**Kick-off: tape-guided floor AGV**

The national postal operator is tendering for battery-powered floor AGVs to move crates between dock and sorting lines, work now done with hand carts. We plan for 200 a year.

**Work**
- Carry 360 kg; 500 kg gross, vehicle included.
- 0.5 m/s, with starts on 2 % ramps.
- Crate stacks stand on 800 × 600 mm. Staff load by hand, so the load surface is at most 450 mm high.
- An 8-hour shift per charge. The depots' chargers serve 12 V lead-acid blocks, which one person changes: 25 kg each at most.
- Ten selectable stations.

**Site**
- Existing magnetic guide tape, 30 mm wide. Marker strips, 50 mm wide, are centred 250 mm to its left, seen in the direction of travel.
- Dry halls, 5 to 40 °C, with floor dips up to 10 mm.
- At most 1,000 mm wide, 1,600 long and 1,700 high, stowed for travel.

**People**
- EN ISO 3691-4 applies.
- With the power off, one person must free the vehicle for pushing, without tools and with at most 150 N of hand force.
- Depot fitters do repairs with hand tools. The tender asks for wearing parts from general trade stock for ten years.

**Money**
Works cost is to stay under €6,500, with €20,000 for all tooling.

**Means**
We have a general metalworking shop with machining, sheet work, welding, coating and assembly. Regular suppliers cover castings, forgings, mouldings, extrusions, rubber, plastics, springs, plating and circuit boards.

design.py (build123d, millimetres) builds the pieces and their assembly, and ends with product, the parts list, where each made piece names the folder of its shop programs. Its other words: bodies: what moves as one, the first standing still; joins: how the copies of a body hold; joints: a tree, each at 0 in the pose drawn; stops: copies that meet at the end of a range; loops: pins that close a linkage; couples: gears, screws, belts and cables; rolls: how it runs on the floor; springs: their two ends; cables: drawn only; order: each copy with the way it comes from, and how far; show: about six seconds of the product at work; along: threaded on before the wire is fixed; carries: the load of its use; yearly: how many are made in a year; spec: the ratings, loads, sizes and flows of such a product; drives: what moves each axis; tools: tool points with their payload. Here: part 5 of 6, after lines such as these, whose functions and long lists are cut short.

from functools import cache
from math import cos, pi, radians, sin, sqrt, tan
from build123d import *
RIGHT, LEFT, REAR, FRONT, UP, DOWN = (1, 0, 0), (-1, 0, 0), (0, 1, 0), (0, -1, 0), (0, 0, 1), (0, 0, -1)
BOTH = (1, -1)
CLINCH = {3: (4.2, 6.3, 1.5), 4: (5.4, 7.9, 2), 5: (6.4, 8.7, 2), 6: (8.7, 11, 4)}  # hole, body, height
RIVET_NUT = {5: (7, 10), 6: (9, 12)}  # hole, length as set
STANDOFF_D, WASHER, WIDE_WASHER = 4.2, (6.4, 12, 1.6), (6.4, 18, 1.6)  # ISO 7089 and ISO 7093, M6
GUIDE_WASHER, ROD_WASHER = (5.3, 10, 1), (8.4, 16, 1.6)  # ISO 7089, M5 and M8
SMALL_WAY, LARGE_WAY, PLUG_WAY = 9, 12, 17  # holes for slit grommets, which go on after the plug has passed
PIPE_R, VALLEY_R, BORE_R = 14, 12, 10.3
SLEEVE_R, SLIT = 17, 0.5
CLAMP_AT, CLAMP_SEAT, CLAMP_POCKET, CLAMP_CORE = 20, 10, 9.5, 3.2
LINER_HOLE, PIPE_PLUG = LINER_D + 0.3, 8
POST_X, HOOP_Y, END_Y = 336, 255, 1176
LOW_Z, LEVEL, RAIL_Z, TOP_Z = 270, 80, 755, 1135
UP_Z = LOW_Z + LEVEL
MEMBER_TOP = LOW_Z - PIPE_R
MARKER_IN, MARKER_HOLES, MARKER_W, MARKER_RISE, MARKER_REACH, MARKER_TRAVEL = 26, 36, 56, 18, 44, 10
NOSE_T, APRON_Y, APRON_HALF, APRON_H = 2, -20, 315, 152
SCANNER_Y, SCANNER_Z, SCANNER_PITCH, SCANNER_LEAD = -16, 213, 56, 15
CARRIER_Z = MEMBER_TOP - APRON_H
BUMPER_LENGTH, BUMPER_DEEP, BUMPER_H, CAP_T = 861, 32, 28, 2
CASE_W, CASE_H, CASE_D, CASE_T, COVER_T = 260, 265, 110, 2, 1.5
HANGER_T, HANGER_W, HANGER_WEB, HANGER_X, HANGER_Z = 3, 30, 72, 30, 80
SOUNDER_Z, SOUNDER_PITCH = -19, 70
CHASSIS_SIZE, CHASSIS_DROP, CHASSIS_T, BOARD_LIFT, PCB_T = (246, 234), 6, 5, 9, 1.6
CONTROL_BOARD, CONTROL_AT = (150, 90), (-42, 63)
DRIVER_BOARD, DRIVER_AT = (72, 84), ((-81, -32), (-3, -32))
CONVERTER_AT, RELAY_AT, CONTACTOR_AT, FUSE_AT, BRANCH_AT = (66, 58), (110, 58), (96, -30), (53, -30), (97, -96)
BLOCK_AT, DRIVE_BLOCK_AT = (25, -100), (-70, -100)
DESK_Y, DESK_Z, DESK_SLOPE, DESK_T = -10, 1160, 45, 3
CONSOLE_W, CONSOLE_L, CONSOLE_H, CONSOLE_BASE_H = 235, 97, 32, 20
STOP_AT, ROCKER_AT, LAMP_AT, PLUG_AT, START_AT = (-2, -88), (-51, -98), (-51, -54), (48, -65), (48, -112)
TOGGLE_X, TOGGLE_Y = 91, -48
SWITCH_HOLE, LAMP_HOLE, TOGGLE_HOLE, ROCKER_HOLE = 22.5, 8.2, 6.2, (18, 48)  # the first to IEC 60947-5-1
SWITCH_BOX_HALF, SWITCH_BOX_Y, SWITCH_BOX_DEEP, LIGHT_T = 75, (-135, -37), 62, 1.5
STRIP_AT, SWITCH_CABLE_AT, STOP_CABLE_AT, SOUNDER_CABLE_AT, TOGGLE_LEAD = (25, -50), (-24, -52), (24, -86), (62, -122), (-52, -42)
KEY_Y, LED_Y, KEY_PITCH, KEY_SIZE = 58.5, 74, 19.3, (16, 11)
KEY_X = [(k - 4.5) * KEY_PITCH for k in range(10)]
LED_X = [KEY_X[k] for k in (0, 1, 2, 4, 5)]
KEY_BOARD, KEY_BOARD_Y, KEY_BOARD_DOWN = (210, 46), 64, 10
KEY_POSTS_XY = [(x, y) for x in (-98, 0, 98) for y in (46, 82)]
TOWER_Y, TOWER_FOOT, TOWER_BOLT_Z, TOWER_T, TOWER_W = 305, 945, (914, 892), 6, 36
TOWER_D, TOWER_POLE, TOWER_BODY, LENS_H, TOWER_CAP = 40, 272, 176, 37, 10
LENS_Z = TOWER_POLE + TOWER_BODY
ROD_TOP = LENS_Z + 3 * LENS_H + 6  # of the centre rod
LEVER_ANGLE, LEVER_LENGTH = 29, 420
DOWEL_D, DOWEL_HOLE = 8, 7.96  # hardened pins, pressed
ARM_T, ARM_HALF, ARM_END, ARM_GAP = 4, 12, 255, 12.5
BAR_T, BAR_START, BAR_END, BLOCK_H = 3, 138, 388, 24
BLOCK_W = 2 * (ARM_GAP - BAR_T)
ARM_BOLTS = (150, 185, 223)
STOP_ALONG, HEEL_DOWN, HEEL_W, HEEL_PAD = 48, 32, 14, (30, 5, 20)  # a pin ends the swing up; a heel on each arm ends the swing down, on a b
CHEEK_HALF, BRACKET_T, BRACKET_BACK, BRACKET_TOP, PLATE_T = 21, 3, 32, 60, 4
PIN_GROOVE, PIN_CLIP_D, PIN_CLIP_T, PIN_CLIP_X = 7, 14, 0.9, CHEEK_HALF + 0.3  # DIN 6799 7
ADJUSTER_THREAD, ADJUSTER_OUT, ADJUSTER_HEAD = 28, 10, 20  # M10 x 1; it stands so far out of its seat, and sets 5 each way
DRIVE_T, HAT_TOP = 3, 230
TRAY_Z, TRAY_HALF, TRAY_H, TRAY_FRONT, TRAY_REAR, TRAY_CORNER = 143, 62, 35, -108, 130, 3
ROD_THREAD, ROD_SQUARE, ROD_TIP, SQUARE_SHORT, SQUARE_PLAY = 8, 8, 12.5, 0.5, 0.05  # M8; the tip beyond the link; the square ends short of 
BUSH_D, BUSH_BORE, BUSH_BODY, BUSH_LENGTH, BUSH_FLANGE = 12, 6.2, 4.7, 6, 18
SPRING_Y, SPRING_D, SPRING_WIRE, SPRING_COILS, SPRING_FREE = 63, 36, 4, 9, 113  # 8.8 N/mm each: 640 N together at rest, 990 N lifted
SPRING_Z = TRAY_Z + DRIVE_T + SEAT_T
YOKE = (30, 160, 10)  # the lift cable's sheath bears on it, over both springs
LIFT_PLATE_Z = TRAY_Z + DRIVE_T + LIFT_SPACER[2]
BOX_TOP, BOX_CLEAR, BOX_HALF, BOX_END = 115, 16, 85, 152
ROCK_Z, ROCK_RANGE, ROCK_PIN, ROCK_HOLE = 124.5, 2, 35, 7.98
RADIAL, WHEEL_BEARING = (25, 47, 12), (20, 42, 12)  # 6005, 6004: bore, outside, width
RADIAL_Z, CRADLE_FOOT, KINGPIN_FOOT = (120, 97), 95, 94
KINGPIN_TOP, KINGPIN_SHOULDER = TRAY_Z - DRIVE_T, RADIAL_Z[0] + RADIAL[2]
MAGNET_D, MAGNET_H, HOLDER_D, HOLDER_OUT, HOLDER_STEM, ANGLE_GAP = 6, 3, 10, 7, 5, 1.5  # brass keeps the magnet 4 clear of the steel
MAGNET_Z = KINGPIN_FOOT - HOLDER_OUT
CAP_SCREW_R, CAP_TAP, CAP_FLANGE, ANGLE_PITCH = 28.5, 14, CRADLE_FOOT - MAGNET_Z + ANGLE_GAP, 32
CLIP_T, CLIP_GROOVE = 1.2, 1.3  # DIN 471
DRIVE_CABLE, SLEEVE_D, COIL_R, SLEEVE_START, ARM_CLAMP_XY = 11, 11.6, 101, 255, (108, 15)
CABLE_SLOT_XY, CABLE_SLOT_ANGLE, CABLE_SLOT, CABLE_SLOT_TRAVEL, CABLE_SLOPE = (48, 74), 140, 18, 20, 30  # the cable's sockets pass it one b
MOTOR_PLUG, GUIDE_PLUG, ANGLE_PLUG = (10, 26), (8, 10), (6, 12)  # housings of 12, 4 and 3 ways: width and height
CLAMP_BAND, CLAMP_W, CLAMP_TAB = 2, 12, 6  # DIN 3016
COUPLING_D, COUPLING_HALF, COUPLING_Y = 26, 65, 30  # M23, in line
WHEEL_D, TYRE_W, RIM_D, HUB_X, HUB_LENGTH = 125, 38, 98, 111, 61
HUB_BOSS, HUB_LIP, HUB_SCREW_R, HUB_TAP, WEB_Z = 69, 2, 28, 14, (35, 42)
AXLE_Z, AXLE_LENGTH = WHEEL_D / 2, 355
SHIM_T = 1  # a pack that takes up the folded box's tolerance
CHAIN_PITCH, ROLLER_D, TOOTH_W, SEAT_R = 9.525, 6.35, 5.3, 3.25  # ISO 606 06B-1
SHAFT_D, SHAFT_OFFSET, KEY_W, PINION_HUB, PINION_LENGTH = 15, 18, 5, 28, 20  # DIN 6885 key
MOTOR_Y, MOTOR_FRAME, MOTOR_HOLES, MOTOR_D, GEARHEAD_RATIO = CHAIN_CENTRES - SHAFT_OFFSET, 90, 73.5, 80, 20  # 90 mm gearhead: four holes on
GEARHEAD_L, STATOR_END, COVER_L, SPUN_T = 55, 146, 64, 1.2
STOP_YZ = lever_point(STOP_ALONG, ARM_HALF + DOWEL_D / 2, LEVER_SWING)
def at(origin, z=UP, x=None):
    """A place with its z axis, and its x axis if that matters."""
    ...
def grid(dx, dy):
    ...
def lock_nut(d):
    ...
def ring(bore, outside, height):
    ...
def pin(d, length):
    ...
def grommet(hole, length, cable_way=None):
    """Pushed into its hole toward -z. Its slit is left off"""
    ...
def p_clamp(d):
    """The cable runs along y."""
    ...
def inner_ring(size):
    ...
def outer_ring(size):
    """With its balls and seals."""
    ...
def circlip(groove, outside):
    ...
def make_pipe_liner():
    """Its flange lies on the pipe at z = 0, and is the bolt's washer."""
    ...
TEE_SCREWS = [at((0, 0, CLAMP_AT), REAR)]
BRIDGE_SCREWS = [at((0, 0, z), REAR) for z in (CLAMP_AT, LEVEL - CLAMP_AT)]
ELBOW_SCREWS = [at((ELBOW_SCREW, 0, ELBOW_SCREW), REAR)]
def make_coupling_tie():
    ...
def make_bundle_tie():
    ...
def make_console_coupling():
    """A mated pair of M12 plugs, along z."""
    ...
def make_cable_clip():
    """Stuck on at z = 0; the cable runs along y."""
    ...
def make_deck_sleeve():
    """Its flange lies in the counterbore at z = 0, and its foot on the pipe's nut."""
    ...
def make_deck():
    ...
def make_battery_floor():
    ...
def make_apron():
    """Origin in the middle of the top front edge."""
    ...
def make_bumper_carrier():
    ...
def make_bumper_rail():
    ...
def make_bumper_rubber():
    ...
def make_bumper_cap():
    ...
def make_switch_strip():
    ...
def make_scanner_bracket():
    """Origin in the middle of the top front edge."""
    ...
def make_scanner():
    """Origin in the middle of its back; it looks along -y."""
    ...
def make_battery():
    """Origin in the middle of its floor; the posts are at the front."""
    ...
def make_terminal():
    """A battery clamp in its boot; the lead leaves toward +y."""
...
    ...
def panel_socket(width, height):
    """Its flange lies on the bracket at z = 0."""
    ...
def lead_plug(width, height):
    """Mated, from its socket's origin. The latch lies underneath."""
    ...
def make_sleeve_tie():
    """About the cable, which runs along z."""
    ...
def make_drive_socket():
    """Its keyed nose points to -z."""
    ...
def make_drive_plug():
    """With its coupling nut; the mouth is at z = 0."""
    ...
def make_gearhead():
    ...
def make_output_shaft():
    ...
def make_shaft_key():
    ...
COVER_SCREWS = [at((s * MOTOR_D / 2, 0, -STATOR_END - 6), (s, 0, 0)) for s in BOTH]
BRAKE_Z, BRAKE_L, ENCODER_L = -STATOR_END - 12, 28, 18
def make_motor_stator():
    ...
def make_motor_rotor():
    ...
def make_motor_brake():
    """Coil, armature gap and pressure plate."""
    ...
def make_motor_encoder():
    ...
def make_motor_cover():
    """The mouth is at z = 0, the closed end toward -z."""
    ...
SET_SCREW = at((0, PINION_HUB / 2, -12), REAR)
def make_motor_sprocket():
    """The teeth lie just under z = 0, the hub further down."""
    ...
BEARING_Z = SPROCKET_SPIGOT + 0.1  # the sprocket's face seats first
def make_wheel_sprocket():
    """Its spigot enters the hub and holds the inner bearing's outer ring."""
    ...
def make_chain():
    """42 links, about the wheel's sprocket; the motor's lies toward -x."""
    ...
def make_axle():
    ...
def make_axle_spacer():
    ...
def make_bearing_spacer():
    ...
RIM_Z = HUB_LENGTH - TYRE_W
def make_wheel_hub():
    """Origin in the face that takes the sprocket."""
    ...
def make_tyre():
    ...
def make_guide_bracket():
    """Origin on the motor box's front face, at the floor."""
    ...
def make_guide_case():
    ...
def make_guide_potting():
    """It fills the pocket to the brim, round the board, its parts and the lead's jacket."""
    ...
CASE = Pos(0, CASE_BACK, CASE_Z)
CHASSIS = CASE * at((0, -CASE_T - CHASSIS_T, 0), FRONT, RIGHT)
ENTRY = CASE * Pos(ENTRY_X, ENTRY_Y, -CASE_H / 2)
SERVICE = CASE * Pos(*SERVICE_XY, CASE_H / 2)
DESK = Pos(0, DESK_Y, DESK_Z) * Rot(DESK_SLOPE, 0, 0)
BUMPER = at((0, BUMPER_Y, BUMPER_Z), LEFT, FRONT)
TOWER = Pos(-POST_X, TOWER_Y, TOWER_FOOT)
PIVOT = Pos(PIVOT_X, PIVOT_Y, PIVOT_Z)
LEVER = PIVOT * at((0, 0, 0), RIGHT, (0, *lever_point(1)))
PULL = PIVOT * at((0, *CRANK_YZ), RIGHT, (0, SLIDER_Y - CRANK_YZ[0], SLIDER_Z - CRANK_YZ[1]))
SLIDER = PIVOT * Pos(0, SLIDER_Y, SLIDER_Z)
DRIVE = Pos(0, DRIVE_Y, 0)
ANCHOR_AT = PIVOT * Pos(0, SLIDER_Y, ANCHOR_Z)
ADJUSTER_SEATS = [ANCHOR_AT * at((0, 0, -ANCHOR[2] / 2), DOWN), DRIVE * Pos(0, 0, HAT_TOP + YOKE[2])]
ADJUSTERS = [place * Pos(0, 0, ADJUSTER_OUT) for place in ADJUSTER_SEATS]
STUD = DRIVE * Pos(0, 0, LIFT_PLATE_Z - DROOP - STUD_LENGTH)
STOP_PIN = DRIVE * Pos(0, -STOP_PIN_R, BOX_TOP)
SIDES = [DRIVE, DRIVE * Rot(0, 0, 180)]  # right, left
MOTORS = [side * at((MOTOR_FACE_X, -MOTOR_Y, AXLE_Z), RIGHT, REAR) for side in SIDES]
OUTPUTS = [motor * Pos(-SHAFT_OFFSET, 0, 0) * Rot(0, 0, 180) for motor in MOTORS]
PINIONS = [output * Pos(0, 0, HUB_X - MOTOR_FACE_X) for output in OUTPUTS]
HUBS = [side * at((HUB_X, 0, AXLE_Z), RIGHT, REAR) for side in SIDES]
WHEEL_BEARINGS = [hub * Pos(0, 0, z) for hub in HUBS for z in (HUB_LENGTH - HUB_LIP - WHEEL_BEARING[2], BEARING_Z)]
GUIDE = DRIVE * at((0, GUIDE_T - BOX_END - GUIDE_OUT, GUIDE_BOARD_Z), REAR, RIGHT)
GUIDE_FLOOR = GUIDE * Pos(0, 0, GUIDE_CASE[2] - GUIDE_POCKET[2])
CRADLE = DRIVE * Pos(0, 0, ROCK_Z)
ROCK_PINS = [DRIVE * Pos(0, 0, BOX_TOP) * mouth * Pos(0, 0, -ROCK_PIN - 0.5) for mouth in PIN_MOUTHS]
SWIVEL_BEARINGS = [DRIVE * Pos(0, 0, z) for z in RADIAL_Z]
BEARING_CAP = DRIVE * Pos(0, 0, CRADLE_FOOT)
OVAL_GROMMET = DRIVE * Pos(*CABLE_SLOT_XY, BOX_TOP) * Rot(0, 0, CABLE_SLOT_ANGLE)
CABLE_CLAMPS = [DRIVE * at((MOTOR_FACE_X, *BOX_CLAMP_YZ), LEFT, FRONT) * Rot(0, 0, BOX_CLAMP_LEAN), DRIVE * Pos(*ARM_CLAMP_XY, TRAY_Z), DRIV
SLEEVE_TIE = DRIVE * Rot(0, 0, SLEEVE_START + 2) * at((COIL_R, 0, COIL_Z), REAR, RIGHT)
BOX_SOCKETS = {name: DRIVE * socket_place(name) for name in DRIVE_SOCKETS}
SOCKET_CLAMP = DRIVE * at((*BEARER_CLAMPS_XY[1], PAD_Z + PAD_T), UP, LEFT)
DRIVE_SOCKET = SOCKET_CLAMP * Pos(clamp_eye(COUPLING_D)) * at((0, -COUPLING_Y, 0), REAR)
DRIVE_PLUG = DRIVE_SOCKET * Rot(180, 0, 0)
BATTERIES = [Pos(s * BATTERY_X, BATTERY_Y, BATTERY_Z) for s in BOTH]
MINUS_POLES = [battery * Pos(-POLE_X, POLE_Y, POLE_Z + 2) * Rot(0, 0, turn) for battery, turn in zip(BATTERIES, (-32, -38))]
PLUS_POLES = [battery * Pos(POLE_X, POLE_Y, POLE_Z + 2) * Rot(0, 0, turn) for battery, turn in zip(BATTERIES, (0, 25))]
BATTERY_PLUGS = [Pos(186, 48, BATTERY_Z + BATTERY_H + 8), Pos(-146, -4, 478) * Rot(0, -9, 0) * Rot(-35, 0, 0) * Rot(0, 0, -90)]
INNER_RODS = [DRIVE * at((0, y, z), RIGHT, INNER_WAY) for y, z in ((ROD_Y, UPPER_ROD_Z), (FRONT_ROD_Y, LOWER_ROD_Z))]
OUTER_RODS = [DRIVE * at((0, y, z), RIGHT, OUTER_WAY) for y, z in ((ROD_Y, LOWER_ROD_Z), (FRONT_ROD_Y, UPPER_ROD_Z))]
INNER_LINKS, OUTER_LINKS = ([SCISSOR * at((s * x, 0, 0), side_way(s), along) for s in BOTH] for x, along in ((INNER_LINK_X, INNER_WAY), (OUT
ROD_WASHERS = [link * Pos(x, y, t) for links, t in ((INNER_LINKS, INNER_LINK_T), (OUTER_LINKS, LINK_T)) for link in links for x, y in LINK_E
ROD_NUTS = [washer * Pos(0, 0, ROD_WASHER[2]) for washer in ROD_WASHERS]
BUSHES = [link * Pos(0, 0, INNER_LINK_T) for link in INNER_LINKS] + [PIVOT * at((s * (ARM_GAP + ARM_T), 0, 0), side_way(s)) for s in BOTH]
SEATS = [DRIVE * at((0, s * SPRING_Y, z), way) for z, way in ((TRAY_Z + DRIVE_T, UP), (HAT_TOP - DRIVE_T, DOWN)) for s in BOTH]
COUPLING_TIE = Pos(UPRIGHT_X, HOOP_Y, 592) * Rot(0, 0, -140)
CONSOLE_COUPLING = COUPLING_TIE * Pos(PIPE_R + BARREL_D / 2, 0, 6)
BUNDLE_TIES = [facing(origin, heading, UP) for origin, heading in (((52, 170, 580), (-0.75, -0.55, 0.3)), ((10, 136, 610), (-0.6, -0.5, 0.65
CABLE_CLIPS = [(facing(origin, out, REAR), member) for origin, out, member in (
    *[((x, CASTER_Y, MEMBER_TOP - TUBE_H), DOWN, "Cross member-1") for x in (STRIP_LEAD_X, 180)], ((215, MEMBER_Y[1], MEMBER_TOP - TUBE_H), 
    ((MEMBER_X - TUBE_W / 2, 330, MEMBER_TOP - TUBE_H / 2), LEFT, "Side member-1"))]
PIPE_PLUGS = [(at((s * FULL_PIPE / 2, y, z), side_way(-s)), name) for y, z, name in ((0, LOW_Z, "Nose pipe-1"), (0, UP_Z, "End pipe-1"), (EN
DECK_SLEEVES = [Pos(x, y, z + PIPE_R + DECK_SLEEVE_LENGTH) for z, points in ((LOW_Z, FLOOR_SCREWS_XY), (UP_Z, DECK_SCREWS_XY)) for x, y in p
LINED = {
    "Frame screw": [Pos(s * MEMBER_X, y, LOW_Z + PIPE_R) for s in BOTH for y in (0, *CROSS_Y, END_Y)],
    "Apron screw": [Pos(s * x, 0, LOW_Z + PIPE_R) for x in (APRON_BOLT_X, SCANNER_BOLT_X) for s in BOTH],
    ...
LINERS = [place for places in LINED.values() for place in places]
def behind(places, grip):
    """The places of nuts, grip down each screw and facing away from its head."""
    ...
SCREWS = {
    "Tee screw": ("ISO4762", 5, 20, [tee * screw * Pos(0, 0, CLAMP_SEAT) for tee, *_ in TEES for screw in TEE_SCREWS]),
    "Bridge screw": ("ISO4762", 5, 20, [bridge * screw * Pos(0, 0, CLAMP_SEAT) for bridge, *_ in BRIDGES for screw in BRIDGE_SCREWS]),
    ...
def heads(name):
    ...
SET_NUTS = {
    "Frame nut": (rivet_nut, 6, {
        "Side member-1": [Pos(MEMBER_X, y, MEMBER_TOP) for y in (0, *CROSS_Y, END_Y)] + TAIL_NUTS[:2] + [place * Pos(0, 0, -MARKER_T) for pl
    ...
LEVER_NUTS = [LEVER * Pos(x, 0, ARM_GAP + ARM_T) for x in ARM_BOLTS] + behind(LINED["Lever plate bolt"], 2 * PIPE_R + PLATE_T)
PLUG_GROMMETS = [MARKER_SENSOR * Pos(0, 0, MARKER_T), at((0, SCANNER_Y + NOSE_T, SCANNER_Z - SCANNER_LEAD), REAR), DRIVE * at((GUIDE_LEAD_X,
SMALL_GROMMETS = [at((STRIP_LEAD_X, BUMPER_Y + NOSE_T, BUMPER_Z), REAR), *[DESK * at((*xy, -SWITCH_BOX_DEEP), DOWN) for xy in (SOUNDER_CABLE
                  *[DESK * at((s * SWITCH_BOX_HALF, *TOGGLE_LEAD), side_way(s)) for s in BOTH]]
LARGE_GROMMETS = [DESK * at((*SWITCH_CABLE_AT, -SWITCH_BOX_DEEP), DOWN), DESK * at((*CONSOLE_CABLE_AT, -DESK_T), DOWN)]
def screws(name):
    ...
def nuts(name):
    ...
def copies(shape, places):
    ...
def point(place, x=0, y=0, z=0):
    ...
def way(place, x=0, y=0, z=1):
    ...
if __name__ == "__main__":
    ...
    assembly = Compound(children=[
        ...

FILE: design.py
        COUPLING_TIE * make_coupling_tie(),  # Coupling tie-1
        CONSOLE_COUPLING * make_console_coupling(),  # Console coupling-1
        *copies(make_bundle_tie(), BUNDLE_TIES),  # Bundle tie
        *copies(make_cable_clip(), [place for place, _ in CABLE_CLIPS]),  # Cable clip
        *copies(make_pipe_liner(), LINERS),  # Pipe liner
        *copies(pin(2 * BORE_R + 0.04, PIPE_PLUG), [place for place, _ in PIPE_PLUGS]),  # Pipe plug
        *copies(grommet(SMALL_WAY, 2), SMALL_GROMMETS),  # Small grommet
        *copies(grommet(LARGE_WAY, 4.5), LARGE_GROMMETS),  # Large grommet
        *copies(grommet(PLUG_WAY, 2, 6), PLUG_GROMMETS),  # Plug grommet
        Pos(0, 0, UP_Z + PIPE_R) * make_deck(),  # Deck-1
        Pos(0, 0, LOW_Z + PIPE_R) * make_battery_floor(),  # Battery floor-1
        *copies(make_deck_sleeve(), DECK_SLEEVES),  # Deck sleeve

        Pos(0, APRON_Y, MEMBER_TOP) * make_apron(),  # Apron-1
        Pos(0, 0, CARRIER_Z) * make_bumper_carrier(),  # Bumper carrier-1
        BUMPER * make_bumper_rail(),  # Bumper rail-1
        BUMPER * make_switch_strip(),  # Bumper switch-1
        BUMPER * make_bumper_rubber(),  # Bumper rubber-1
        *copies(make_bumper_cap(), [BUMPER * Pos(0, 0, z) for z in (-BUMPER_LENGTH / 2 - CAP_T, BUMPER_LENGTH / 2)]),  # Bumper cap
        Pos(0, SCANNER_Y, MEMBER_TOP) * make_scanner_bracket(),  # Scanner bracket-1
        Pos(0, SCANNER_Y, SCANNER_Z) * make_scanner(),  # Scanner-1

        *copies(make_battery(), BATTERIES),  # Battery
        *copies(make_terminal(), MINUS_POLES),  # Minus terminal
        *copies(make_terminal(), PLUS_POLES),  # Plus terminal
        *copies(make_battery_plug(), BATTERY_PLUGS),  # Battery plug

        CASE * make_control_case(),  # Control case-1
        CASE * make_control_cover(),  # Control cover-1
        *copies(make_case_hanger(), [CASE * Pos(0, 0, s * HANGER_Z) for s in BOTH]),  # Case hanger
        *copies(lock_nut(5), behind(LINED["Hanger bolt"], 2 * PIPE_R + HANGER_T)),  # Hanger nut
        CHASSIS * make_chassis_plate(),  # Chassis plate-1
        *copies(ring(3, STANDOFF_D, CHASSIS_T + BOARD_LIFT), [CHASSIS * Pos(x, y, -CHASSIS_T) for x, y in BOARD_POSTS_XY]),  # Board standoff
        CHASSIS * Pos(*CONTROL_AT, BOARD_LIFT) * make_control_board(),  # Control board-1
        *copies(make_driver_board(), [CHASSIS * Pos(x, y, BOARD_LIFT) for x, y in DRIVER_AT]),  # Driver board
        CHASSIS * Pos(*CONVERTER_AT) * make_converter(),  # Converter-1
        CHASSIS * Pos(*CONTACTOR_AT) * make_contactor(),  # Contactor-1
        CHASSIS * Pos(*RELAY_AT) * make_safety_relay(),  # Safety relay-1
        CHASSIS * Pos(*BRANCH_AT) * make_branch_fuses(),  # Branch fuses-1
        CHASSIS * Pos(*FUSE_AT) * make_fuse_holder(),  # Main fuse-1
        CHASSIS * Pos(*BLOCK_AT) * Rot(0, 0, 90) * make_terminal_block(),  # Terminal block-1
        CHASSIS * Pos(*DRIVE_BLOCK_AT) * Rot(0, 0, 90) * make_terminal_block(),  # Drive terminals-1
        ENTRY * make_entry_plate(),  # Entry plate-1
        SERVICE * make_service_socket(),  # Service socket-1
        SERVICE * at((0, 0, -CASE_T), DOWN) * thin_nut(16, 19, 3),  # Socket nut-1
        CASE * at((0, -CASE_D, SOUNDER_Z), FRONT, RIGHT) * make_sounder(),  # Sounder-1

        DESK * make_desk_plate(),  # Desk plate-1
        DESK * make_switch_box(),  # Switch box-1
        DESK * Pos(*STRIP_AT, LIGHT_T - SWITCH_BOX_DEEP) * make_switch_terminals(),  # Switch terminals-1
        DESK * Pos(*STOP_AT) * ring(SWITCH_HOLE, 62, 1),  # Stop ring-1
        DESK * Pos(*STOP_AT, 1) * make_stop_button(),  # Stop button-1
        DESK * Pos(*START_AT) * make_start_button(),  # Start button-1
        DESK * Pos(*PLUG_AT) * make_blanking_plug(),  # Blanking plug-1
        *copies(thin_nut(22, 27, 5), [DESK * at((x, y, -DESK_T), DOWN) for x, y in (STOP_AT, START_AT, PLUG_AT)]),  # Switch nut
        DESK * Pos(*LAMP_AT) * make_panel_lamp(),  # Panel lamp-1
        DESK * at((*LAMP_AT, -DESK_T), DOWN) * thin_nut(8, 10, 2.5),  # Lamp nut-1
        DESK * Pos(*ROCKER_AT) * make_rocker(),  # Power switch-1
        *copies(make_toggle(), [DESK * Pos(s * TOGGLE_X, TOGGLE_Y, -DESK_T) for s in BOTH]),  # Toggle switch
        *copies(thin_nut(6, 8, 2), [DESK * Pos(s * TOGGLE_X, TOGGLE_Y) for s in BOTH]),  # Toggle nut
        DESK * make_console_base(),  # Console base-1
        DESK * make_console_cover(),  # Console cover-1
        DESK * Pos(0, 0, CONSOLE_H) * make_overlay(),  # Overlay-1
        *copies(ring(3, STANDOFF_D, KEY_BOARD_DOWN), [DESK * at((x, y, CONSOLE_H), DOWN) for x, y in KEY_POSTS_XY]),  # Key standoff
        DESK * Pos(0, KEY_BOARD_Y, CONSOLE_H - KEY_BOARD_DOWN - PCB_T) * make_key_board(),  # Key board-1
        *copies(make_key(), [DESK * Pos(x, KEY_Y, CONSOLE_H - KEY_BOARD_DOWN) for x in KEY_X]),  # Key switch
        *copies(make_key_lamp(), [DESK * Pos(x, LED_Y, CONSOLE_H - KEY_BOARD_DOWN) for x in LED_X]),  # Key lamp

        Pos(-POST_X, HOOP_Y + PIPE_R, TOWER_FOOT) * make_tower_bracket(),  # Tower bracket-1
        *copies(lock_nut(5), behind(LINED["Tower bolt"], 2 * PIPE_R + TOWER_T)),  # Tower bracket nut
        TOWER * make_tower_body(),  # Tower body-1
        TOWER * at((0, 0, -TOWER_T), DOWN) * thin_nut(16, 24, 8),  # Tower nut-1
        TOWER * Pos(0, 0, LENS_Z) * make_lens(),  # Green lamp-1
        TOWER * Pos(0, 0, LENS_Z + LENS_H) * make_lens(),  # Amber lamp-1
        TOWER * Pos(0, 0, LENS_Z + 2 * LENS_H) * make_lens(),  # Red lamp-1
        TOWER * Pos(0, 0, LENS_Z + 3 * LENS_H) * make_tower_cap(),  # Tower cap-1

        PIVOT * make_lever_plate(),  # Lever plate-1
        PIVOT * make_lever_bracket(),  # Lever bracket-1
        *copies(make_lever_arm(), [LEVER * Pos(0, 0, z) for z in (ARM_GAP, -ARM_GAP - ARM_T)]),  # Lever arm
        *copies(make_handle_bar(), [LEVER * Pos(0, 0, z) for z in (ARM_GAP - BAR_T, -ARM_GAP)]),  # Handle bar
        *copies(make_handle_spacer(), [LEVER * Pos(x, 0, -BLOCK_W / 2) for x in ARM_BOLTS]),  # Handle spacer
        LEVER * at((BAR_END - BLOCK_H, 0, 0), RIGHT, UP) * make_handle_block(),  # Handle block-1
        LEVER * at((LEVER_LENGTH, 0, 0), RIGHT, UP) * make_knob(),  # Knob-1
        *copies(lock_nut(5), LEVER_NUTS),  # Lever nut
        PULL * make_pull_link(),  # Pull link-1
        *copies(make_crank_spacer(), [PULL * Pos(0, 0, z) for z in (ARM_GAP - CRANK_SPACER[2], -ARM_GAP)]),  # Crank spacer
        PULL * Pos(0, 0, -16) * pin(DOWEL_D, 32),  # Crank pin-1
        SLIDER * make_clevis(),  # Clevis-1
        SLIDER * at((0, 0, 0), RIGHT) * make_slider_pin(),  # Slider pin-1
        SLIDER * at((PIN_CLIP_X, 0, 0), RIGHT, FRONT) * make_pin_clip(),  # Slider clip-1
        PIVOT * Pos(0, BRACKET_BACK - BRACKET_T - HEEL_PAD[1] / 2, -HEEL_DOWN) * make_heel_pad(),  # Heel pad-1
        PIVOT * at((-22.5, *STOP_YZ), RIGHT) * pin(DOWEL_D, 45),  # Lever stop pin-1
        *copies(ring(*WASHER), [bush * Pos(0, 0, BUSH_LENGTH) for bush in BUSHES[2:]]),  # Pivot washer
        *copies(lock_nut(6), behind(BUSHES[2:], ARM_T)),  # Pivot nut
        ANCHOR_AT * make_cable_anchor(),  # Cable anchor-1
        DRIVE * Pos(0, 0, HAT_TOP + YOKE[2] / 2) * make_lift_yoke(),  # Lift yoke-1
        *copies(make_adjuster(), ADJUSTERS),  # Cable adjuster
        *copies(thin_nut(10, 16, 5), ADJUSTER_SEATS),  # Adjuster nut
        STUD * make_cable_stud(),  # Cable stud-1
        DRIVE * Pos(0, 0, LIFT_PLATE_Z) * make_lift_plate(),  # Lift plate-1
        *copies(make_lift_spacer(), [DRIVE * Pos(x, y, TRAY_Z + DRIVE_T) for x, y in KINGPIN_SCREWS_XY]),  # Lift spacer

        DRIVE * Pos(0, 0, HAT_TOP) * make_top_plate(),  # Top plate-1
        DRIVE * Pos(0, 0, TRAY_Z) * make_spring_tray(),  # Spring tray-1
        DRIVE * Pos(0, 0, KINGPIN_TOP) * make_stop_plate(),  # Stop plate-1
        *copies(make_inner_link(), INNER_LINKS),  # Inner link
        *copies(make_outer_link(), OUTER_LINKS),  # Outer link
        *copies(make_inner_rod(), INNER_RODS),  # Inner rod
        *copies(make_outer_rod(), OUTER_RODS),  # Outer rod
        *copies(ring(*ROD_WASHER), ROD_WASHERS),  # Rod washer
        *copies(lock_nut(ROD_THREAD), ROD_NUTS),  # Rod nut
        *copies(make_pivot_bush(), BUSHES),  # Pivot bush
        *copies(make_spring_seat(), SEATS),  # Spring seat
        *copies(make_spring(), [DRIVE * Pos(0, s * SPRING_Y, SPRING_Z) for s in BOTH]),  # Spring
        DRIVE * Pos(0, 0, KINGPIN_TOP) * make_kingpin(),  # Kingpin-1
        DRIVE * Pos(0, 0, KINGPIN_FOOT) * make_magnet_holder(),  # Magnet holder-1
        DRIVE * Pos(0, 0, MAGNET_Z) * pin(MAGNET_D, MAGNET_H),  # Angle magnet-1
        *copies(inner_ring(RADIAL), SWIVEL_BEARINGS),  # Swivel bearing inner
        *copies(outer_ring(RADIAL), SWIVEL_BEARINGS),  # Swivel bearing outer
        SWIVEL_BEARINGS[1] * Pos(0, 0, RADIAL[2]) * make_kingpin_spacer(),  # Kingpin spacer-1
        SWIVEL_BEARINGS[1] * Pos(0, 0, -CLIP_T) * circlip(KINGPIN_GROOVE, 31.5),  # Kingpin circlip-1
        CRADLE * make_bearing_carrier(),  # Bearing carrier-1
        *copies(make_rocking_bush(), [CRADLE * seat for seat in BUSH_SEATS]),  # Rocking bush
        *copies(pin(DOWEL_D, ROCK_PIN), ROCK_PINS),  # Rocking pin
        DRIVE * Pos(0, 0, BOX_TOP) * make_swivel_housing(),  # Swivel housing-1
        BEARING_CAP * make_bearing_cap(),  # Bearing cap-1
        BEARING_CAP * Pos(0, 0, -CAP_FLANGE) * make_angle_sensor(),  # Angle sensor-1
        DRIVE * Pos(0, 0, BOX_TOP) * make_motor_box(),  # Motor box-1
        STOP_PIN * make_stop_sleeve(),  # Stop sleeve-1
        STOP_PIN * at((0, 0, -DRIVE_T), DOWN) * ring(*WIDE_WASHER),  # Stop pin washer-1
        STOP_PIN * at((0, 0, -DRIVE_T - WIDE_WASHER[2]), DOWN) * lock_nut(6),  # Stop pin nut-1
        OVAL_GROMMET * make_oval_grommet(),  # Oval grommet-1
        *copies(p_clamp(DRIVE_CABLE), CABLE_CLAMPS),  # Cable clamp
        CABLE_CLAMPS[0] * Pos(0, 0, CLAMP_BAND) * lock_nut(5),  # Clamp nut-1
        SLEEVE_TIE * make_sleeve_tie(),  # Sleeve tie-1
        DRIVE * make_plug_bracket(),  # Plug bracket-1
        *copies(make_chain_guard(), SIDES),  # Chain guard
        *copies(panel_socket(*MOTOR_PLUG), [BOX_SOCKETS["right motor"], BOX_SOCKETS["left motor"]]),  # Motor socket
        *copies(lead_plug(*MOTOR_PLUG), [BOX_SOCKETS["right motor"], BOX_SOCKETS["left motor"]]),  # Motor plug
        BOX_SOCKETS["guide"] * panel_socket(*GUIDE_PLUG),  # Guide socket-1
        BOX_SOCKETS["guide"] * lead_plug(*GUIDE_PLUG),  # Guide plug-1
        BOX_SOCKETS["angle"] * panel_socket(*ANGLE_PLUG),  # Angle socket-1
        BOX_SOCKETS["angle"] * lead_plug(*ANGLE_PLUG),  # Angle plug-1
        SOCKET_CLAMP * p_clamp(COUPLING_D),  # Socket clamp-1
        DRIVE_SOCKET * make_drive_socket(),  # Drive socket-1
        DRIVE_PLUG * make_drive_plug(),  # Drive plug-1
        *copies(make_gearhead(), MOTORS),  # Gearhead
        *copies(make_output_shaft(), OUTPUTS),  # Output shaft
        *copies(make_shaft_key(), OUTPUTS),  # Shaft key
        *copies(make_motor_stator(), MOTORS),  # Motor stator
        *copies(make_motor_rotor(), MOTORS),  # Motor rotor
        *copies(make_motor_brake(), [motor * Pos(0, 0, BRAKE_Z) for motor in MOTORS]),  # Motor brake
        *copies(make_motor_encoder(), [motor * Pos(0, 0, BRAKE_Z - BRAKE_L - ENCODER_L) for motor in MOTORS]),  # Motor encoder
        *copies(make_motor_cover(), [motor * Pos(0, 0, -STATOR_END) for motor in MOTORS]),  # Motor cover
        *copies(ring(*WASHER), [place * Pos(0, 0, -WASHER[2]) for place in heads("Gearhead screw")]),  # Gearhead washer
        *copies(make_motor_sprocket(), PINIONS),  # Motor sprocket
        *copies(make_chain(), [hub * Pos(0, 0, -TOOTH_W / 2) for hub in HUBS]),  # Chain
        DRIVE * at((0, 0, AXLE_Z), RIGHT) * make_axle(),  # Axle-1
        *copies(ring(20.1, 28, SHIM_T), [hub * Pos(0, 0, BOX_HALF - HUB_X) for hub in HUBS]),  # Axle shim
        *copies(make_axle_spacer(), [hub * Pos(0, 0, z) for hub in HUBS for z in (BOX_HALF + SHIM_T - HUB_X, BEARING_Z + WHEEL_BEARING[2])]),  # Axle spacer
        *copies(make_bearing_spacer(), [hub * Pos(0, 0, BEARING_Z + WHEEL_BEARING[2]) for hub in HUBS]),  # Bearing spacer
        *copies(inner_ring(WHEEL_BEARING), WHEEL_BEARINGS),  # Wheel bearing inner
        *copies(outer_ring(WHEEL_BEARING), WHEEL_BEARINGS),  # Wheel bearing outer
        *copies(circlip(AXLE_GROOVE, 26.5), [hub * Pos(0, 0, HUB_LENGTH - HUB_LIP) for hub in HUBS]),  # Axle circlip
        *copies(make_wheel_hub(), HUBS),  # Wheel hub
        *copies(make_tyre(), [hub * Pos(0, 0, RIM_Z) for hub in HUBS]),  # Tyre
        *copies(make_wheel_sprocket(), HUBS),  # Wheel sprocket
        DRIVE * Pos(0, -BOX_END, 0) * make_guide_bracket(),  # Guide bracket-1
        GUIDE * make_guide_case(),  # Guide case-1

        GUIDE_FLOOR * make_guide_board(),  # Guide board-1
        GUIDE_FLOOR * make_guide_potting(),  # Guide potting-1
        *copies(ring(*GUIDE_WASHER), [place * Pos(0, 0, -GUIDE_WASHER[2]) for place in heads("Guide bracket screw")]),  # Guide washer

        *nuts("Frame nut"),  # Frame nut
        *nuts("Pipe nut"),  # Pipe nut
        *nuts("Clinch nut M6"),  # Clinch nut M6
        *nuts("Clinch nut M5"),  # Clinch nut M5
        *nuts("Clinch nut M4"),  # Clinch nut M4
        *nuts("Clinch nut M3"),  # Clinch nut M3
        *screws("Tee screw"),  # Tee screw
        *screws("Bridge screw"),  # Bridge screw
        *screws("Elbow screw"),  # Elbow screw
        *screws("Caster bolt"),  # Caster bolt
        *screws("Drive bolt"),  # Drive bolt
        *screws("Tail screw"),  # Tail screw
        *screws("Clamp screw"),  # Clamp screw
        *screws("Box clamp screw"),  # Box clamp screw
        *screws("Plug bracket screw"),  # Plug bracket screw
        *screws("Frame screw"),  # Frame screw
        *screws("Apron screw"),  # Apron screw
        *screws("Carrier screw"),  # Carrier screw
        *screws("Stay screw"),  # Stay screw
        *screws("Rail screw"),  # Rail screw
        *screws("Scanner screw"),  # Scanner screw
        *screws("Marker screw"),  # Marker screw
        *screws("Marker bracket screw"),  # Marker bracket screw
        *screws("Floor screw"),  # Floor screw
        *screws("Deck screw"),  # Deck screw
        *screws("Hanger bolt"),  # Hanger bolt
        *screws("Hanger screw"),  # Hanger screw
        *screws("Board screw"),  # Board screw
        *screws("Gear screw"),  # Gear screw
        *screws("Entry screw"),  # Entry screw
        *screws("Cover screw"),  # Cover screw
        *screws("Side screw"),  # Side screw
        *screws("Sounder screw"),  # Sounder screw
        *screws("Desk bolt"),  # Desk bolt
        *screws("Panel screw"),  # Panel screw
        *screws("Console foot screw"),  # Console foot screw
        *screws("Console screw"),  # Console screw
        *screws("Key board screw"),  # Key board screw
        *screws("Tower bolt"),  # Tower bolt
        *screws("Lever plate bolt"),  # Lever plate bolt
        *screws("Lever bracket screw"),  # Lever bracket screw
        *screws("Cheek screw"),  # Cheek screw
        *screws("Anchor screw"),  # Anchor screw
        *screws("Handle bolt"),  # Handle bolt
        *screws("Pivot screw"),  # Pivot screw
        *screws("Lever pivot screw"),  # Lever pivot screw
        *screws("Seat screw"),  # Seat screw
        *screws("Yoke screw"),  # Yoke screw
        *screws("Kingpin screw"),  # Kingpin screw
        *screws("Housing screw"),  # Housing screw
        *screws("Cap screw"),  # Cap screw
        *screws("Angle sensor screw"),  # Angle sensor screw
        *screws("Stop pin screw"),  # Stop pin screw
        *screws("Gearhead screw"),  # Gearhead screw
        *screws("Motor cover screw"),  # Motor cover screw
        *screws("Sprocket set screw"),  # Sprocket set screw
        *screws("Sprocket screw"),  # Sprocket screw
        *screws("Guide bracket screw"),  # Guide bracket screw
        *screws("Guide screw"),  # Guide screw
        *screws("Guard screw"),  # Guard screw
    ])


# ======== The product

def each(name, *numbers):
    """Copies by number; a pair (first, last) stands for a run of them."""
    return [f"{name}-{k}" for n in numbers for k in (range(n[0], n[1] + 1) if isinstance(n, tuple) else [n])]


def all_screws(*names):
    return [copy for name in names for copy in each(name, (1, len(SCREWS[name][3])))]


def made(name, material, finish):
    return {name: {"folder": name.lower().replace(" ", "_"), "material": material, "finish": finish}}


def made_of(material, finish, *names):
    return {key: entry for name in names for key, entry in made(name, material, finish).items()}


def bought(what, finish, material, grams, **more):
    return {"bought": what, "finish": finish, "material": material, "grams": grams, **more}


def thread(d, pitch, start, end, male=False):
    return {"male": male, "d": d, "pitch": pitch, "from": list(start), "to": list(end)}


def joined(how, first, second):
    """Each of first to the one copy second, or pair by pair."""
    return [[a, b, how] for a, b in zip(first, [second] * len(first) if isinstance(second, str) else second)]


def put(names, direction=None, travel=40, **more):
    step = {"put": [names] if isinstance(names, str) else names, **more}
    return {**step, "from": list(direction), "travel": travel} if direction else step


def aside(name, steps):
    return {"group": name, "steps": steps}


def group(name, steps, direction=None, travel=40, **more):
    return [aside(name, steps), put("@" + name, direction, travel, **more)]


def along_axes(name, places, *numbers, travel=25, axis=(0, 0, 1)):
    """Steps that bring copies in along their own axis, those of one direction together."""
    by_way = {}
    for copy in each(name, *(numbers or [(1, len(places))])):
        by_way.setdefault(tuple(way(places[int(copy.rpartition("-")[2]) - 1], *axis)), []).append(copy)
    return [put(names, direction, travel) for direction, names in by_way.items()]


def driven(name, *numbers):
    return along_axes(name, SCREWS[name][3], *numbers, travel=SCREWS[name][2] + 4)


def nuts_in(piece):
    """Name, number and place of each nut that is set in a piece."""
    rows = []
    for name, (_, _, pieces) in SET_NUTS.items():
        owners = [(owner, place) for owner, places in pieces.items() for place in places]
        rows += [(name, k, place) for k, (owner, place) in enumerate(owners, 1) if owner == piece]
    return rows


def nutted(piece, travel=6):
    by_way = {}
    for name, k, place in nuts_in(piece):
        by_way.setdefault(tuple(way(place)), []).append(f"{name}-{k}")
    return [put(names, direction, travel) for direction, names in by_way.items()]


def bolted(name, *numbers):
    """Liners into the pipe, then their bolts."""
    first = LINERS.index(LINED[name][0])
    own = [first + k for k in numbers or range(1, len(LINED[name]) + 1)]
    return [*along_axes("Pipe liner", LINERS, *own, travel=30), *driven(name, *numbers)]


def hooked(name, table, first, last):
    """Connector bodies, each slid along the held pipe's line and hooked on its rib."""
    return [put(f"{name} body-{k}", path=[way(table[k - 1][0], 0, -1.5, 0), way(table[k - 1][0], 0, 0, 60)]) for k in range(first, last + 1)]


def clamped(name, table, first, last, screws_each=1, by=None):
    """Caps and their screws; by is the way that screws take to get between two rows of connectors."""
    screws_in = driven(f"{name} screw", ((first - 1) * screws_each + 1, last * screws_each))
    if by:
        screws_in = [put(step["put"], path=[[40 * v for v in step["from"]], [150 * v for v in by]]) for step in screws_in]
    return [*along_axes(f"{name} cap", [row[0] for row in table], (first, last), axis=(0, 1, 0)), *screws_in]


GEARMOTOR = "brushless motor 24 V 100 W, 90 mm frame, with 20:1 spur gearbox, spring brake and encoder"
CASTER, FIXED_CASTER = "swivel caster 150 mm, rubber tyre, 250 kg", "fixed caster 150 mm, rubber tyre, 250 kg"
SIGNAL_TOWER, DRIVE_CONNECTOR = "LED signal tower 24 V 3 W, 40 mm, red, amber, green, with pole", "keyed M23 in-line hybrid connector, 6 poles for 12 A and 22 for 2 A"
WHITE, LIGHT_GREY, DRIVE_GREY = "#f0f2f2 paint", "#bfc5c7 paint", "#565b63 paint"
BLACK_SCREWS = ("Lever plate bolt", "Lever pivot screw", "Cheek screw", "Anchor screw", "Stop pin screw", "Sprocket set screw")
CONNECTORS = (("Tee", 20, TEE_SCREWS), ("Bridge", 36, BRIDGE_SCREWS), ("Elbow", 42, ELBOW_SCREWS))  # grams of a half
OFF_DESK, UNDER_DESK = way(DESK), way(DESK, 0, 0, -1)

PIECES = {
    **made_of("mild steel S235", DRIVE_GREY, "Side member", "Cross member", "Caster pad", "Drive bearer", "Apron stay", "Skid", "Spring tray", "Stop plate", "Motor box"),
    **made("Top plate", "structural steel S355", DRIVE_GREY),
    **made_of("structural steel S355", "zinc steel", "Inner link", "Outer link"),
    **made("Tail weight", "mild steel S235", DRIVE_GREY),
    **made_of("aluminium 6063-T6", "aluminium", "Nose pipe", "Lower pipe", "End pipe", "Cross pipe", "Side pipe", "Lever post", "Post", "Tower post", "Upright", "Top rail",
              "Short pipe", "Tie pipe", "Bumper rail"),
    **made_of("HDPE", "white plastic", "Deck", "Battery floor"),
    **made_of("steel DC01", WHITE, "Apron", "Bumper carrier"),
    **made_of("steel DC01", "black paint", "Scanner bracket"),
    **made_of("steel DC01", LIGHT_GREY, "Control case", "Control cover", "Desk plate", "Switch box", "Console base", "Console cover"),
    **made_of("mild steel S235", LIGHT_GREY, "Case hanger", "Lever plate"),
    **made_of("mild steel S235", "zinc steel", "Chassis plate", "Tower bracket", "Lever bracket", "Lever arm", "Handle bar", "Handle block", "Pull link",
              "Axle spacer", "Bearing spacer", "Cable anchor", "Lift yoke", "Lift plate", "Kingpin spacer"),
    **made_of("free-cutting steel 11SMnPb30", "zinc steel", "Handle spacer", "Crank spacer", "Stop sleeve", "Spring seat", "Pipe liner", "Lift spacer", "Deck sleeve"),
    **made_of("steel C45", "zinc steel", "Inner rod", "Outer rod", "Axle"),
    **made_of("steel C45", "blackened steel", "Kingpin", "Wheel sprocket"),
    **made_of("stainless steel 304", "stainless steel", "Marker bracket", "Guide bracket"),
    **made_of("rubber EPDM", "#66666c rubber", "Bumper rubber", "Bumper cap"),
    **made_of("FR4", "green plastic", "Control board", "Driver board", "Key board", "Guide board"),
    **made_of("aluminium 6061-T6", "black paint", "Swivel housing", "Bearing carrier", "Bearing cap"),
    **made("Guide case", "ABS", "black plastic"),
    **made("Overlay", "PET", "#7c8286 plastic"),
    **made("Pivot bush", "phosphor bronze", "bronze"),
    **made("Magnet holder", "brass C360", "brass"),
    **made("Spring", "spring steel", "#7f9a4a paint"),
    **made("Motor cover", "aluminium 1050-H14", "#c3ced2 paint"),
    **made("Wheel hub", "cast iron", "#2c7048 paint"),
    **made("Tyre", "rubber NR", "black rubber"),
    **made_of("steel DC01", "zinc steel", "Plug bracket", "Chain guard"),

    **{name: {"bought": f"{standard} M{d}x{length}", "finish": "blackened steel" if name in BLACK_SCREWS else "zinc steel"} for name, (standard, d, length, _) in SCREWS.items()},
    **{name: {"bought": what} for name, what in {
        **{f"Clinch nut M{d}": f"CLINCH M{d}" for d in CLINCH}, **dict.fromkeys(("Lever nut", "Hanger nut", "Tower bracket nut", "Clamp nut"), "ISO7040 M5"),
        **dict.fromkeys(("Pivot nut", "Stop pin nut"), "ISO7040 M6"), **dict.fromkeys(("Gearhead washer", "Pivot washer"), "ISO7089 M6"),
        "Rod nut": "ISO7040 M8", "Rod washer": "ISO7089 M8", "Guide washer": "ISO7089 M5",
        "Board standoff": "STANDOFF M3x14", "Key standoff": "STANDOFF M3x10", "Tower nut": "ISO4035 M16x1.5", "Adjuster nut": "ISO4035 M10x1", "Slider clip": "DIN6799 7",
        "Angle magnet": "MAGNET 6x3",  # magnetised across its diameter, which the catalogue name can't say
        "Swivel bearing inner": "BEARING 6005", "Swivel bearing outer": "BEARING 6005", "Wheel bearing inner": "BEARING 6004", "Wheel bearing outer": "BEARING 6004"}.items()},
    **{name: bought(f"blind rivet nut M{d}, knurled, flush head", "zinc steel", "steel", grams, threads=[thread(d, pitch, (0, 0, 0), (0, 0, -RIVET_NUT[d][1]))])
       for name, d, pitch, grams in (("Frame nut", 6, 1, 3.5), ("Pipe nut", 5, 0.8, 1.6))},
    **{name: bought(f"hardened dowel pin ISO 8734 8 x {length}", "steel", "bearing steel 100Cr6", round(0.39 * length)) for name, length in (("Crank pin", 32), ("Lever stop pin", 45))},
    **{f"{name} cap": bought(f"{name.lower()} clamp of the 28 mm pipe system, plain half", "aluminium", "aluminium A380", grams) for name, grams, _ in CONNECTORS},
    **{f"{name} body": bought(f"{name.lower()} clamp of the 28 mm pipe system, tapped half", "aluminium", "aluminium A380", grams,
                              threads=[thread(5, 0.8, point(p, z=SLIT), point(p, z=CLAMP_SEAT)) for p in places]) for name, grams, places in CONNECTORS},
    "Rocking pin": bought(f"hardened dowel pin with pulling thread ISO 8735 8 x {ROCK_PIN}", "steel", "bearing steel 100Cr6", 12),
    "Rocking bush": bought("flanged plain bearing 8 x 10 x 9.5, steel-backed PTFE", "bronze", "steel", 2.5),
    "Slider pin": bought("hardened clevis pin 8 x 46 with head and groove", "steel", "steel C45", 20),
    "Heel pad": bought("self-adhesive rubber buffer 30 x 20 x 5", "black rubber", "rubber", 4),
    "Motor sprocket": bought("sprocket 06B-1, 13 hardened teeth, bored 15 with keyway", "blackened steel", "steel C45", 85,
                             threads=[thread(5, 0.8, point(SET_SCREW), point(SET_SCREW, z=(SHAFT_D - PINION_HUB) / 2))]),
    "Stop pin washer": bought("wide washer ISO 7093 M6", "zinc steel", "steel", 2.8),
    "Axle shim": bought("shim rings DIN 988 20 x 28, a pack of 1 mm", "steel", "steel", 2.3),
    "Pipe plug": bought("ribbed end plug for the 28 mm pipe", "#c4c8c8 plastic", "LDPE", 2),
    "Cable clip": bought("self-adhesive tie mount 20 x 20 with its tie", "black plastic", "PA6", 2),
    "Kingpin circlip": bought("circlip DIN 471 25 x 1.2", "blackened steel", "spring steel", 2, flexible=True),
    "Axle circlip": bought("circlip DIN 471 20 x 1.2", "blackened steel", "spring steel", 1.3, flexible=True),
    "Shaft key": bought("parallel key DIN 6885 A 5 x 5 x 18", "steel", "steel C45", 3),
    "Chain": bought("roller chain ISO 606 06B-1, 42 links", "blackened steel", "steel", 165),
    "Gearhead": bought(GEARMOTOR, "aluminium", "aluminium", 1000, threads=[thread(6, 1, (x, y, 0), (x, y, -16)) for x, y in grid(MOTOR_HOLES, MOTOR_HOLES)]),
    "Output shaft": bought(GEARMOTOR, "steel", "steel", 130),
    "Motor stator": bought(GEARMOTOR, "black paint", "steel", 1100, threads=[thread(3, 0.5, point(p, z=-1.3), point(p, z=-9)) for p in COVER_SCREWS]),
    "Motor rotor": bought(GEARMOTOR, "steel", "steel", 400),
    "Motor brake": bought(GEARMOTOR, "blackened steel", "steel", 400),
    "Motor encoder": bought(GEARMOTOR, "black plastic", "PC", 30),
    "Angle sensor": bought("contactless Hall angle sensor 5 V", "black plastic", "PBT-GF30", 15),
    "Drive socket": bought(DRIVE_CONNECTOR, "nickel", "brass", 110),
    "Drive plug": bought(DRIVE_CONNECTOR, "nickel", "brass", 120),
    **{f"{name} {half}": bought(f"keyed crimp {what}, {ways}", "white plastic", "PA6 V0", grams)
       for name, ways, grams in (("Motor", "12 ways, 13 A", 9), ("Guide", "4 ways, 5 A", 2), ("Angle", "3 ways, 5 A", 2))
       for half, what in (("socket", "socket, snap-in for a 2 mm panel"), ("plug", "plug with latch"))},
    "Guide potting": bought("two-part polyurethane potting resin, 40 ml", "black plastic", "PU", 50),
    "Cable clamp": bought("rubber-lined P-clamp DIN 3016, 11 mm", "zinc steel", "steel", 7),
    "Socket clamp": bought("rubber-lined P-clamp DIN 3016, 26 mm", "zinc steel", "steel", 13),
    "Console coupling": bought("keyed M12 in-line connector, 4 poles, mated pair", "nickel", "brass", 30),
    "Caster plate": bought(CASTER, "zinc steel", "steel", 650),
    "Caster fork": bought(CASTER, "zinc steel", "steel", 900),
    "Caster wheel": bought(CASTER, "black rubber", "steel", 1200),
    "Rear fork": bought(FIXED_CASTER, "zinc steel", "steel", 1000),
    "Rear wheel": bought(FIXED_CASTER, "black rubber", "steel", 1200),
    "Marker sensor": bought("magnetic marker sensor 24 V, north and south outputs", "black plastic", "ABS", 70, threads=[thread(4, 0.7, (0, s * MARKER_HOLES / 2, 0), (0, s * MARKER_HOLES / 2, -9)) for s in BOTH]),
    "Scanner": bought("obstacle scanner 24 V 6 W, 180 degrees", "black plastic", "PC", 350,
                      threads=[thread(4, 0.7, (s * SCANNER_PITCH / 2, 0, 0), (s * SCANNER_PITCH / 2, -9, 0)) for s in BOTH]),
    "Bumper switch": bought("self-adhesive contact-chain switch strip 24 V 1 A, 800 long, two normally closed channels", "yellow plastic", "PVC", 70),
    "Battery": bought("sealed lead-acid battery 12 V 68 Ah, with SAE posts", "#d4551e plastic", "PP", 23500),
    "Minus terminal": bought("battery clamp terminal with black boot", "black plastic", "brass", 60),
    "Plus terminal": bought("battery clamp terminal with 40 A terminal fuse and red boot", "#e0483c plastic", "brass", 90),
    "Battery plug": bought("keyed two-pole battery plug 50 A, mated pair", "#c9ccc9 plastic", "PC", 90),
    "Cable tie": bought("cable tie 4.8 x 200", "black plastic", "PA6", 1, flexible=True),
    "Coupling tie": bought("cable tie 4.8 x 200, white", "white plastic", "PA6", 1, flexible=True),
    "Sleeve tie": bought("cable tie 4.8 x 120, white", "white plastic", "PA6", 0.7, flexible=True),
    "Bundle tie": bought("cable tie 4.8 x 120", "black plastic", "PA6", 0.7, flexible=True),
    **{name: bought(f"slit push-in cable grommet for a {hole} mm hole", "black rubber", "TPE", grams)
       for name, hole, grams in (("Small grommet", SMALL_WAY, 0.3), ("Large grommet", LARGE_WAY, 0.5), ("Plug grommet", PLUG_WAY, 1))},
    "Oval grommet": bought(f"slit oval cable grommet for a slot {CABLE_SLOT} x {CABLE_SLOT + CABLE_SLOT_TRAVEL}", "black rubber", "TPE", 1),
    "Service socket": bought("M12 panel socket, 3 poles, for RS-232C, with dust cap", "nickel", "brass", 18, threads=[thread(16, 1.5, (0, 0, 0), (0, 0, -9), True)]),
    "Socket nut": bought("panel nut M16 x 1.5", "nickel", "brass", 3, threads=[thread(16, 1.5, (0, 0, 0), (0, 0, 3))]),
    "Converter": bought("isolated DC converter 24 V to 24 V 1.8 A", "aluminium", "aluminium", 300),
    "Contactor": bought("DC contactor 50 A, coil 24 V 3 W, with mirror contact", "black plastic", "PBT-GF30 V0", 350),
    "Safety relay": bought("safety relay 24 V 2 W, PL e, two two-channel inputs, monitored reset, two contacts 6 A", "#f0d820 plastic", "PA6 V0", 160),
    "Branch fuses": bought("fuse block with blade fuses 32 V: 10 A, 10 A and 3 A", "black plastic", "PA6 V0", 45),
    "Main fuse": bought("fuse holder with blade fuse 32 V 30 A", "black plastic", "PA6 V0", 50),
    "Terminal block": bought("terminal block, 6 ways, 40 A", "grey plastic", "PA6 V0", 90),
    "Drive terminals": bought("pluggable terminal strip, 28 ways, 12 A", "green plastic", "PA6 V0", 70),
    "Entry plate": bought("split cable entry plate with slit rubber grommets and strain relief", "black rubber", "TPE", 50),
    "Sounder": bought("melody sounder 24 V 3 W, 95 dB", "#e6e6e0 plastic", "ABS", 250, threads=[thread(4, 0.7, (s * SOUNDER_PITCH / 2, 0, 0), (s * SOUNDER_PITCH / 2, 0, 9)) for s in BOTH]),
    "Switch terminals": bought("self-adhesive spring terminal strip, 18 ways, 6 A", "grey plastic", "PA6 V0", 15),
    "Stop ring": bought("emergency stop legend ring 62 mm", "#f0d820 plastic", "PC", 3),
    "Stop button": bought("emergency stop button 22 mm, twist release, 2 NC, 24 V 3 A", "#e04420 plastic", "PA6", 50, threads=[thread(22, 1, (0, 0, 0), (0, 0, -14), True)]),
    "Start button": bought("push button switch 22 mm, 2 NO, 24 V 3 A", "black plastic", "PA6", 30, threads=[thread(22, 1, (0, 0, 0), (0, 0, -13), True)]),
    "Blanking plug": bought("blanking cap for a 22 mm panel hole", "#33363b plastic", "PA6", 6, threads=[thread(22, 1, (0, 0, 0), (0, 0, -13), True)]),
    "Switch nut": bought("panel nut M22 x 1", "black plastic", "PA6", 2, threads=[thread(22, 1, (0, 0, 0), (0, 0, 5))]),
    "Panel lamp": bought("LED indicator lamp 24 V, 8 mm", "#7a1414 plastic", "PC", 4, threads=[thread(8, 0.75, (0, 0, 0), (0, 0, -10), True)]),
    "Lamp nut": bought("panel nut M8 x 0.75", "nickel", "brass", 1, threads=[thread(8, 0.75, (0, 0, 0), (0, 0, 2.5))]),
    "Power switch": bought("snap-in rocker switch with circuit protector 24 V 5 A", "black plastic", "PA6", 40),
    "Toggle switch": bought("miniature toggle switch 24 V 2 A", "nickel", "brass", 5, threads=[thread(6, 0.75, (0, 0, 0), (0, 0, 7), True)]),
    "Toggle nut": bought("panel nut M6 x 0.75", "nickel", "brass", 0.5, threads=[thread(6, 0.75, (0, 0, 0), (0, 0, 2))]),
    "Key switch": bought("tactile key switch with cap 16 x 11, 5 V", "white plastic", "PC", 1.5),
    "Key lamp": bought("LED 3 mm red on a spacer", "#303030 plastic", "PC", 0.3),
    "Tower body": bought(SIGNAL_TOWER, "#e8eae6 plastic", "aluminium", 330, threads=[thread(16, 1.5, (0, 0, 0), (0, 0, -16), True), thread(4, 0.7, (0, 0, ROD_TOP - 10), (0, 0, ROD_TOP), True)]),
    "Green lamp": bought(SIGNAL_TOWER, "#3fae72 plastic", "PC", 30),
    "Amber lamp": bought(SIGNAL_TOWER, "#e69a18 plastic", "PC", 30),
    "Red lamp": bought(SIGNAL_TOWER, "#cc3030 plastic", "PC", 30),
    "Tower cap": bought(SIGNAL_TOWER, "#e8eae6 plastic", "ABS", 8, threads=[thread(4, 0.7, (0, 0, 0), (0, 0, 8))]),
    "Knob": bought("ball knob 38 with M10 stem", "black plastic", "bakelite", 65,
                   threads=[thread(10, 1.5, (0, 0, BAR_END - LEVER_LENGTH), (0, 0, BAR_END - LEVER_LENGTH - 16), True)]),
    "Clevis": bought("fork end for an 8 mm pin, crimped on the lift cable", "zinc steel", "steel", 36),
    "Cable stud": bought("nipple 8 x 10, swaged on the lift cable", "zinc steel", "steel", 4),
    "Cable adjuster": bought("Bowden cable adjuster M10 x 1, for a PTFE-lined sheath", "zinc steel", "steel", 26, threads=[thread(10, 1, (0, 0, 0), (0, 0, -ADJUSTER_THREAD), True)]),
}

SOCKETS, PLUGS = ([*each(f"Motor {half}", 1, 2), f"Guide {half}-1", f"Angle {half}-1"] for half in ("socket", "plug"))
BODIES = {
    "frame": ["Side member-1"],
    "lever": [*each("Lever arm", 1, 2), *each("Handle bar", 1, 2), *each("Handle spacer", (1, 3)), "Handle block-1", "Knob-1", *all_screws("Handle bolt"), *each("Lever nut", (1, 3)),
              "Crank pin-1", *each("Crank spacer", 1, 2), *each("Pivot bush", 3, 4), *all_screws("Lever pivot screw"), *each("Pivot washer", 1, 2), *each("Pivot nut", 1, 2)],
    "pull link": ["Pull link-1"],
    "hanging plug": ["Battery plug-2"],
    "slider": ["Clevis-1", "Slider pin-1", "Slider clip-1"],
    "nipple": ["Cable stud-1"],
    "inner links": [*each("Inner link", 1, 2), *each("Inner rod", 1, 2), *each("Rod washer", (1, 4)), *each("Rod nut", (1, 4)), *each("Pivot bush", 1, 2), *each("Pivot screw", 1, 2)],
    "outer links": [*each("Outer link", 1, 2), *each("Outer rod", 1, 2), *each("Rod washer", (5, 8)), *each("Rod nut", (5, 8))],
    "tray": ["Spring tray-1", "Stop plate-1", "Kingpin-1", "Magnet holder-1", "Angle magnet-1", *each("Swivel bearing inner", 1, 2), "Kingpin spacer-1", "Kingpin circlip-1", *all_screws("Kingpin screw"),
             *each("Spring seat", 1, 2), *each("Seat screw", 1, 2), "Lift plate-1", *each("Lift spacer", (1, 4)), "Cable clamp-2", "Clamp screw-1", *[f"{name}-{k}" for name, k, _ in nuts_in("Stop plate-1")]],
    "carrier": ["Bearing carrier-1", *each("Swivel bearing outer", 1, 2), *each("Rocking bush", 1, 2), "Bearing cap-1", "Angle sensor-1", *all_screws("Cap screw", "Angle sensor screw")],
    "motor box": ["Motor box-1", "Swivel housing-1", *each("Rocking pin", 1, 2), "Stop sleeve-1", "Oval grommet-1", "Cable clamp-1", "Clamp nut-1", "Sleeve tie-1",
                  "Plug bracket-1", *each("Chain guard", 1, 2), *SOCKETS, *PLUGS, *[f"{name}-{k}" for name, k, _ in nuts_in("Plug bracket-1")], *all_screws("Box clamp screw", "Plug bracket screw"),
                  "Axle-1", "Guide bracket-1", "Guide case-1", "Guide board-1", "Guide potting-1", *each("Guide washer", 1, 2), "Plug grommet-3", "Stop pin washer-1", "Stop pin nut-1",
                  *[f"{name}-{k}" for name, k, _ in nuts_in("Motor box-1")], *each("Axle shim", 1, 2), *each("Axle spacer", (1, 4)), *each("Wheel bearing inner", (1, 4)), *each("Gearhead washer", (1, 8)),
                  *[copy for name in ("Gearhead", "Motor stator", "Motor brake", "Motor encoder", "Motor cover", "Chain", "Axle circlip") for copy in each(name, 1, 2)],
                  *all_screws("Housing screw", "Stop pin screw", "Gearhead screw", "Motor cover screw", "Guide bracket screw", "Guide screw", "Guard screw")],
}
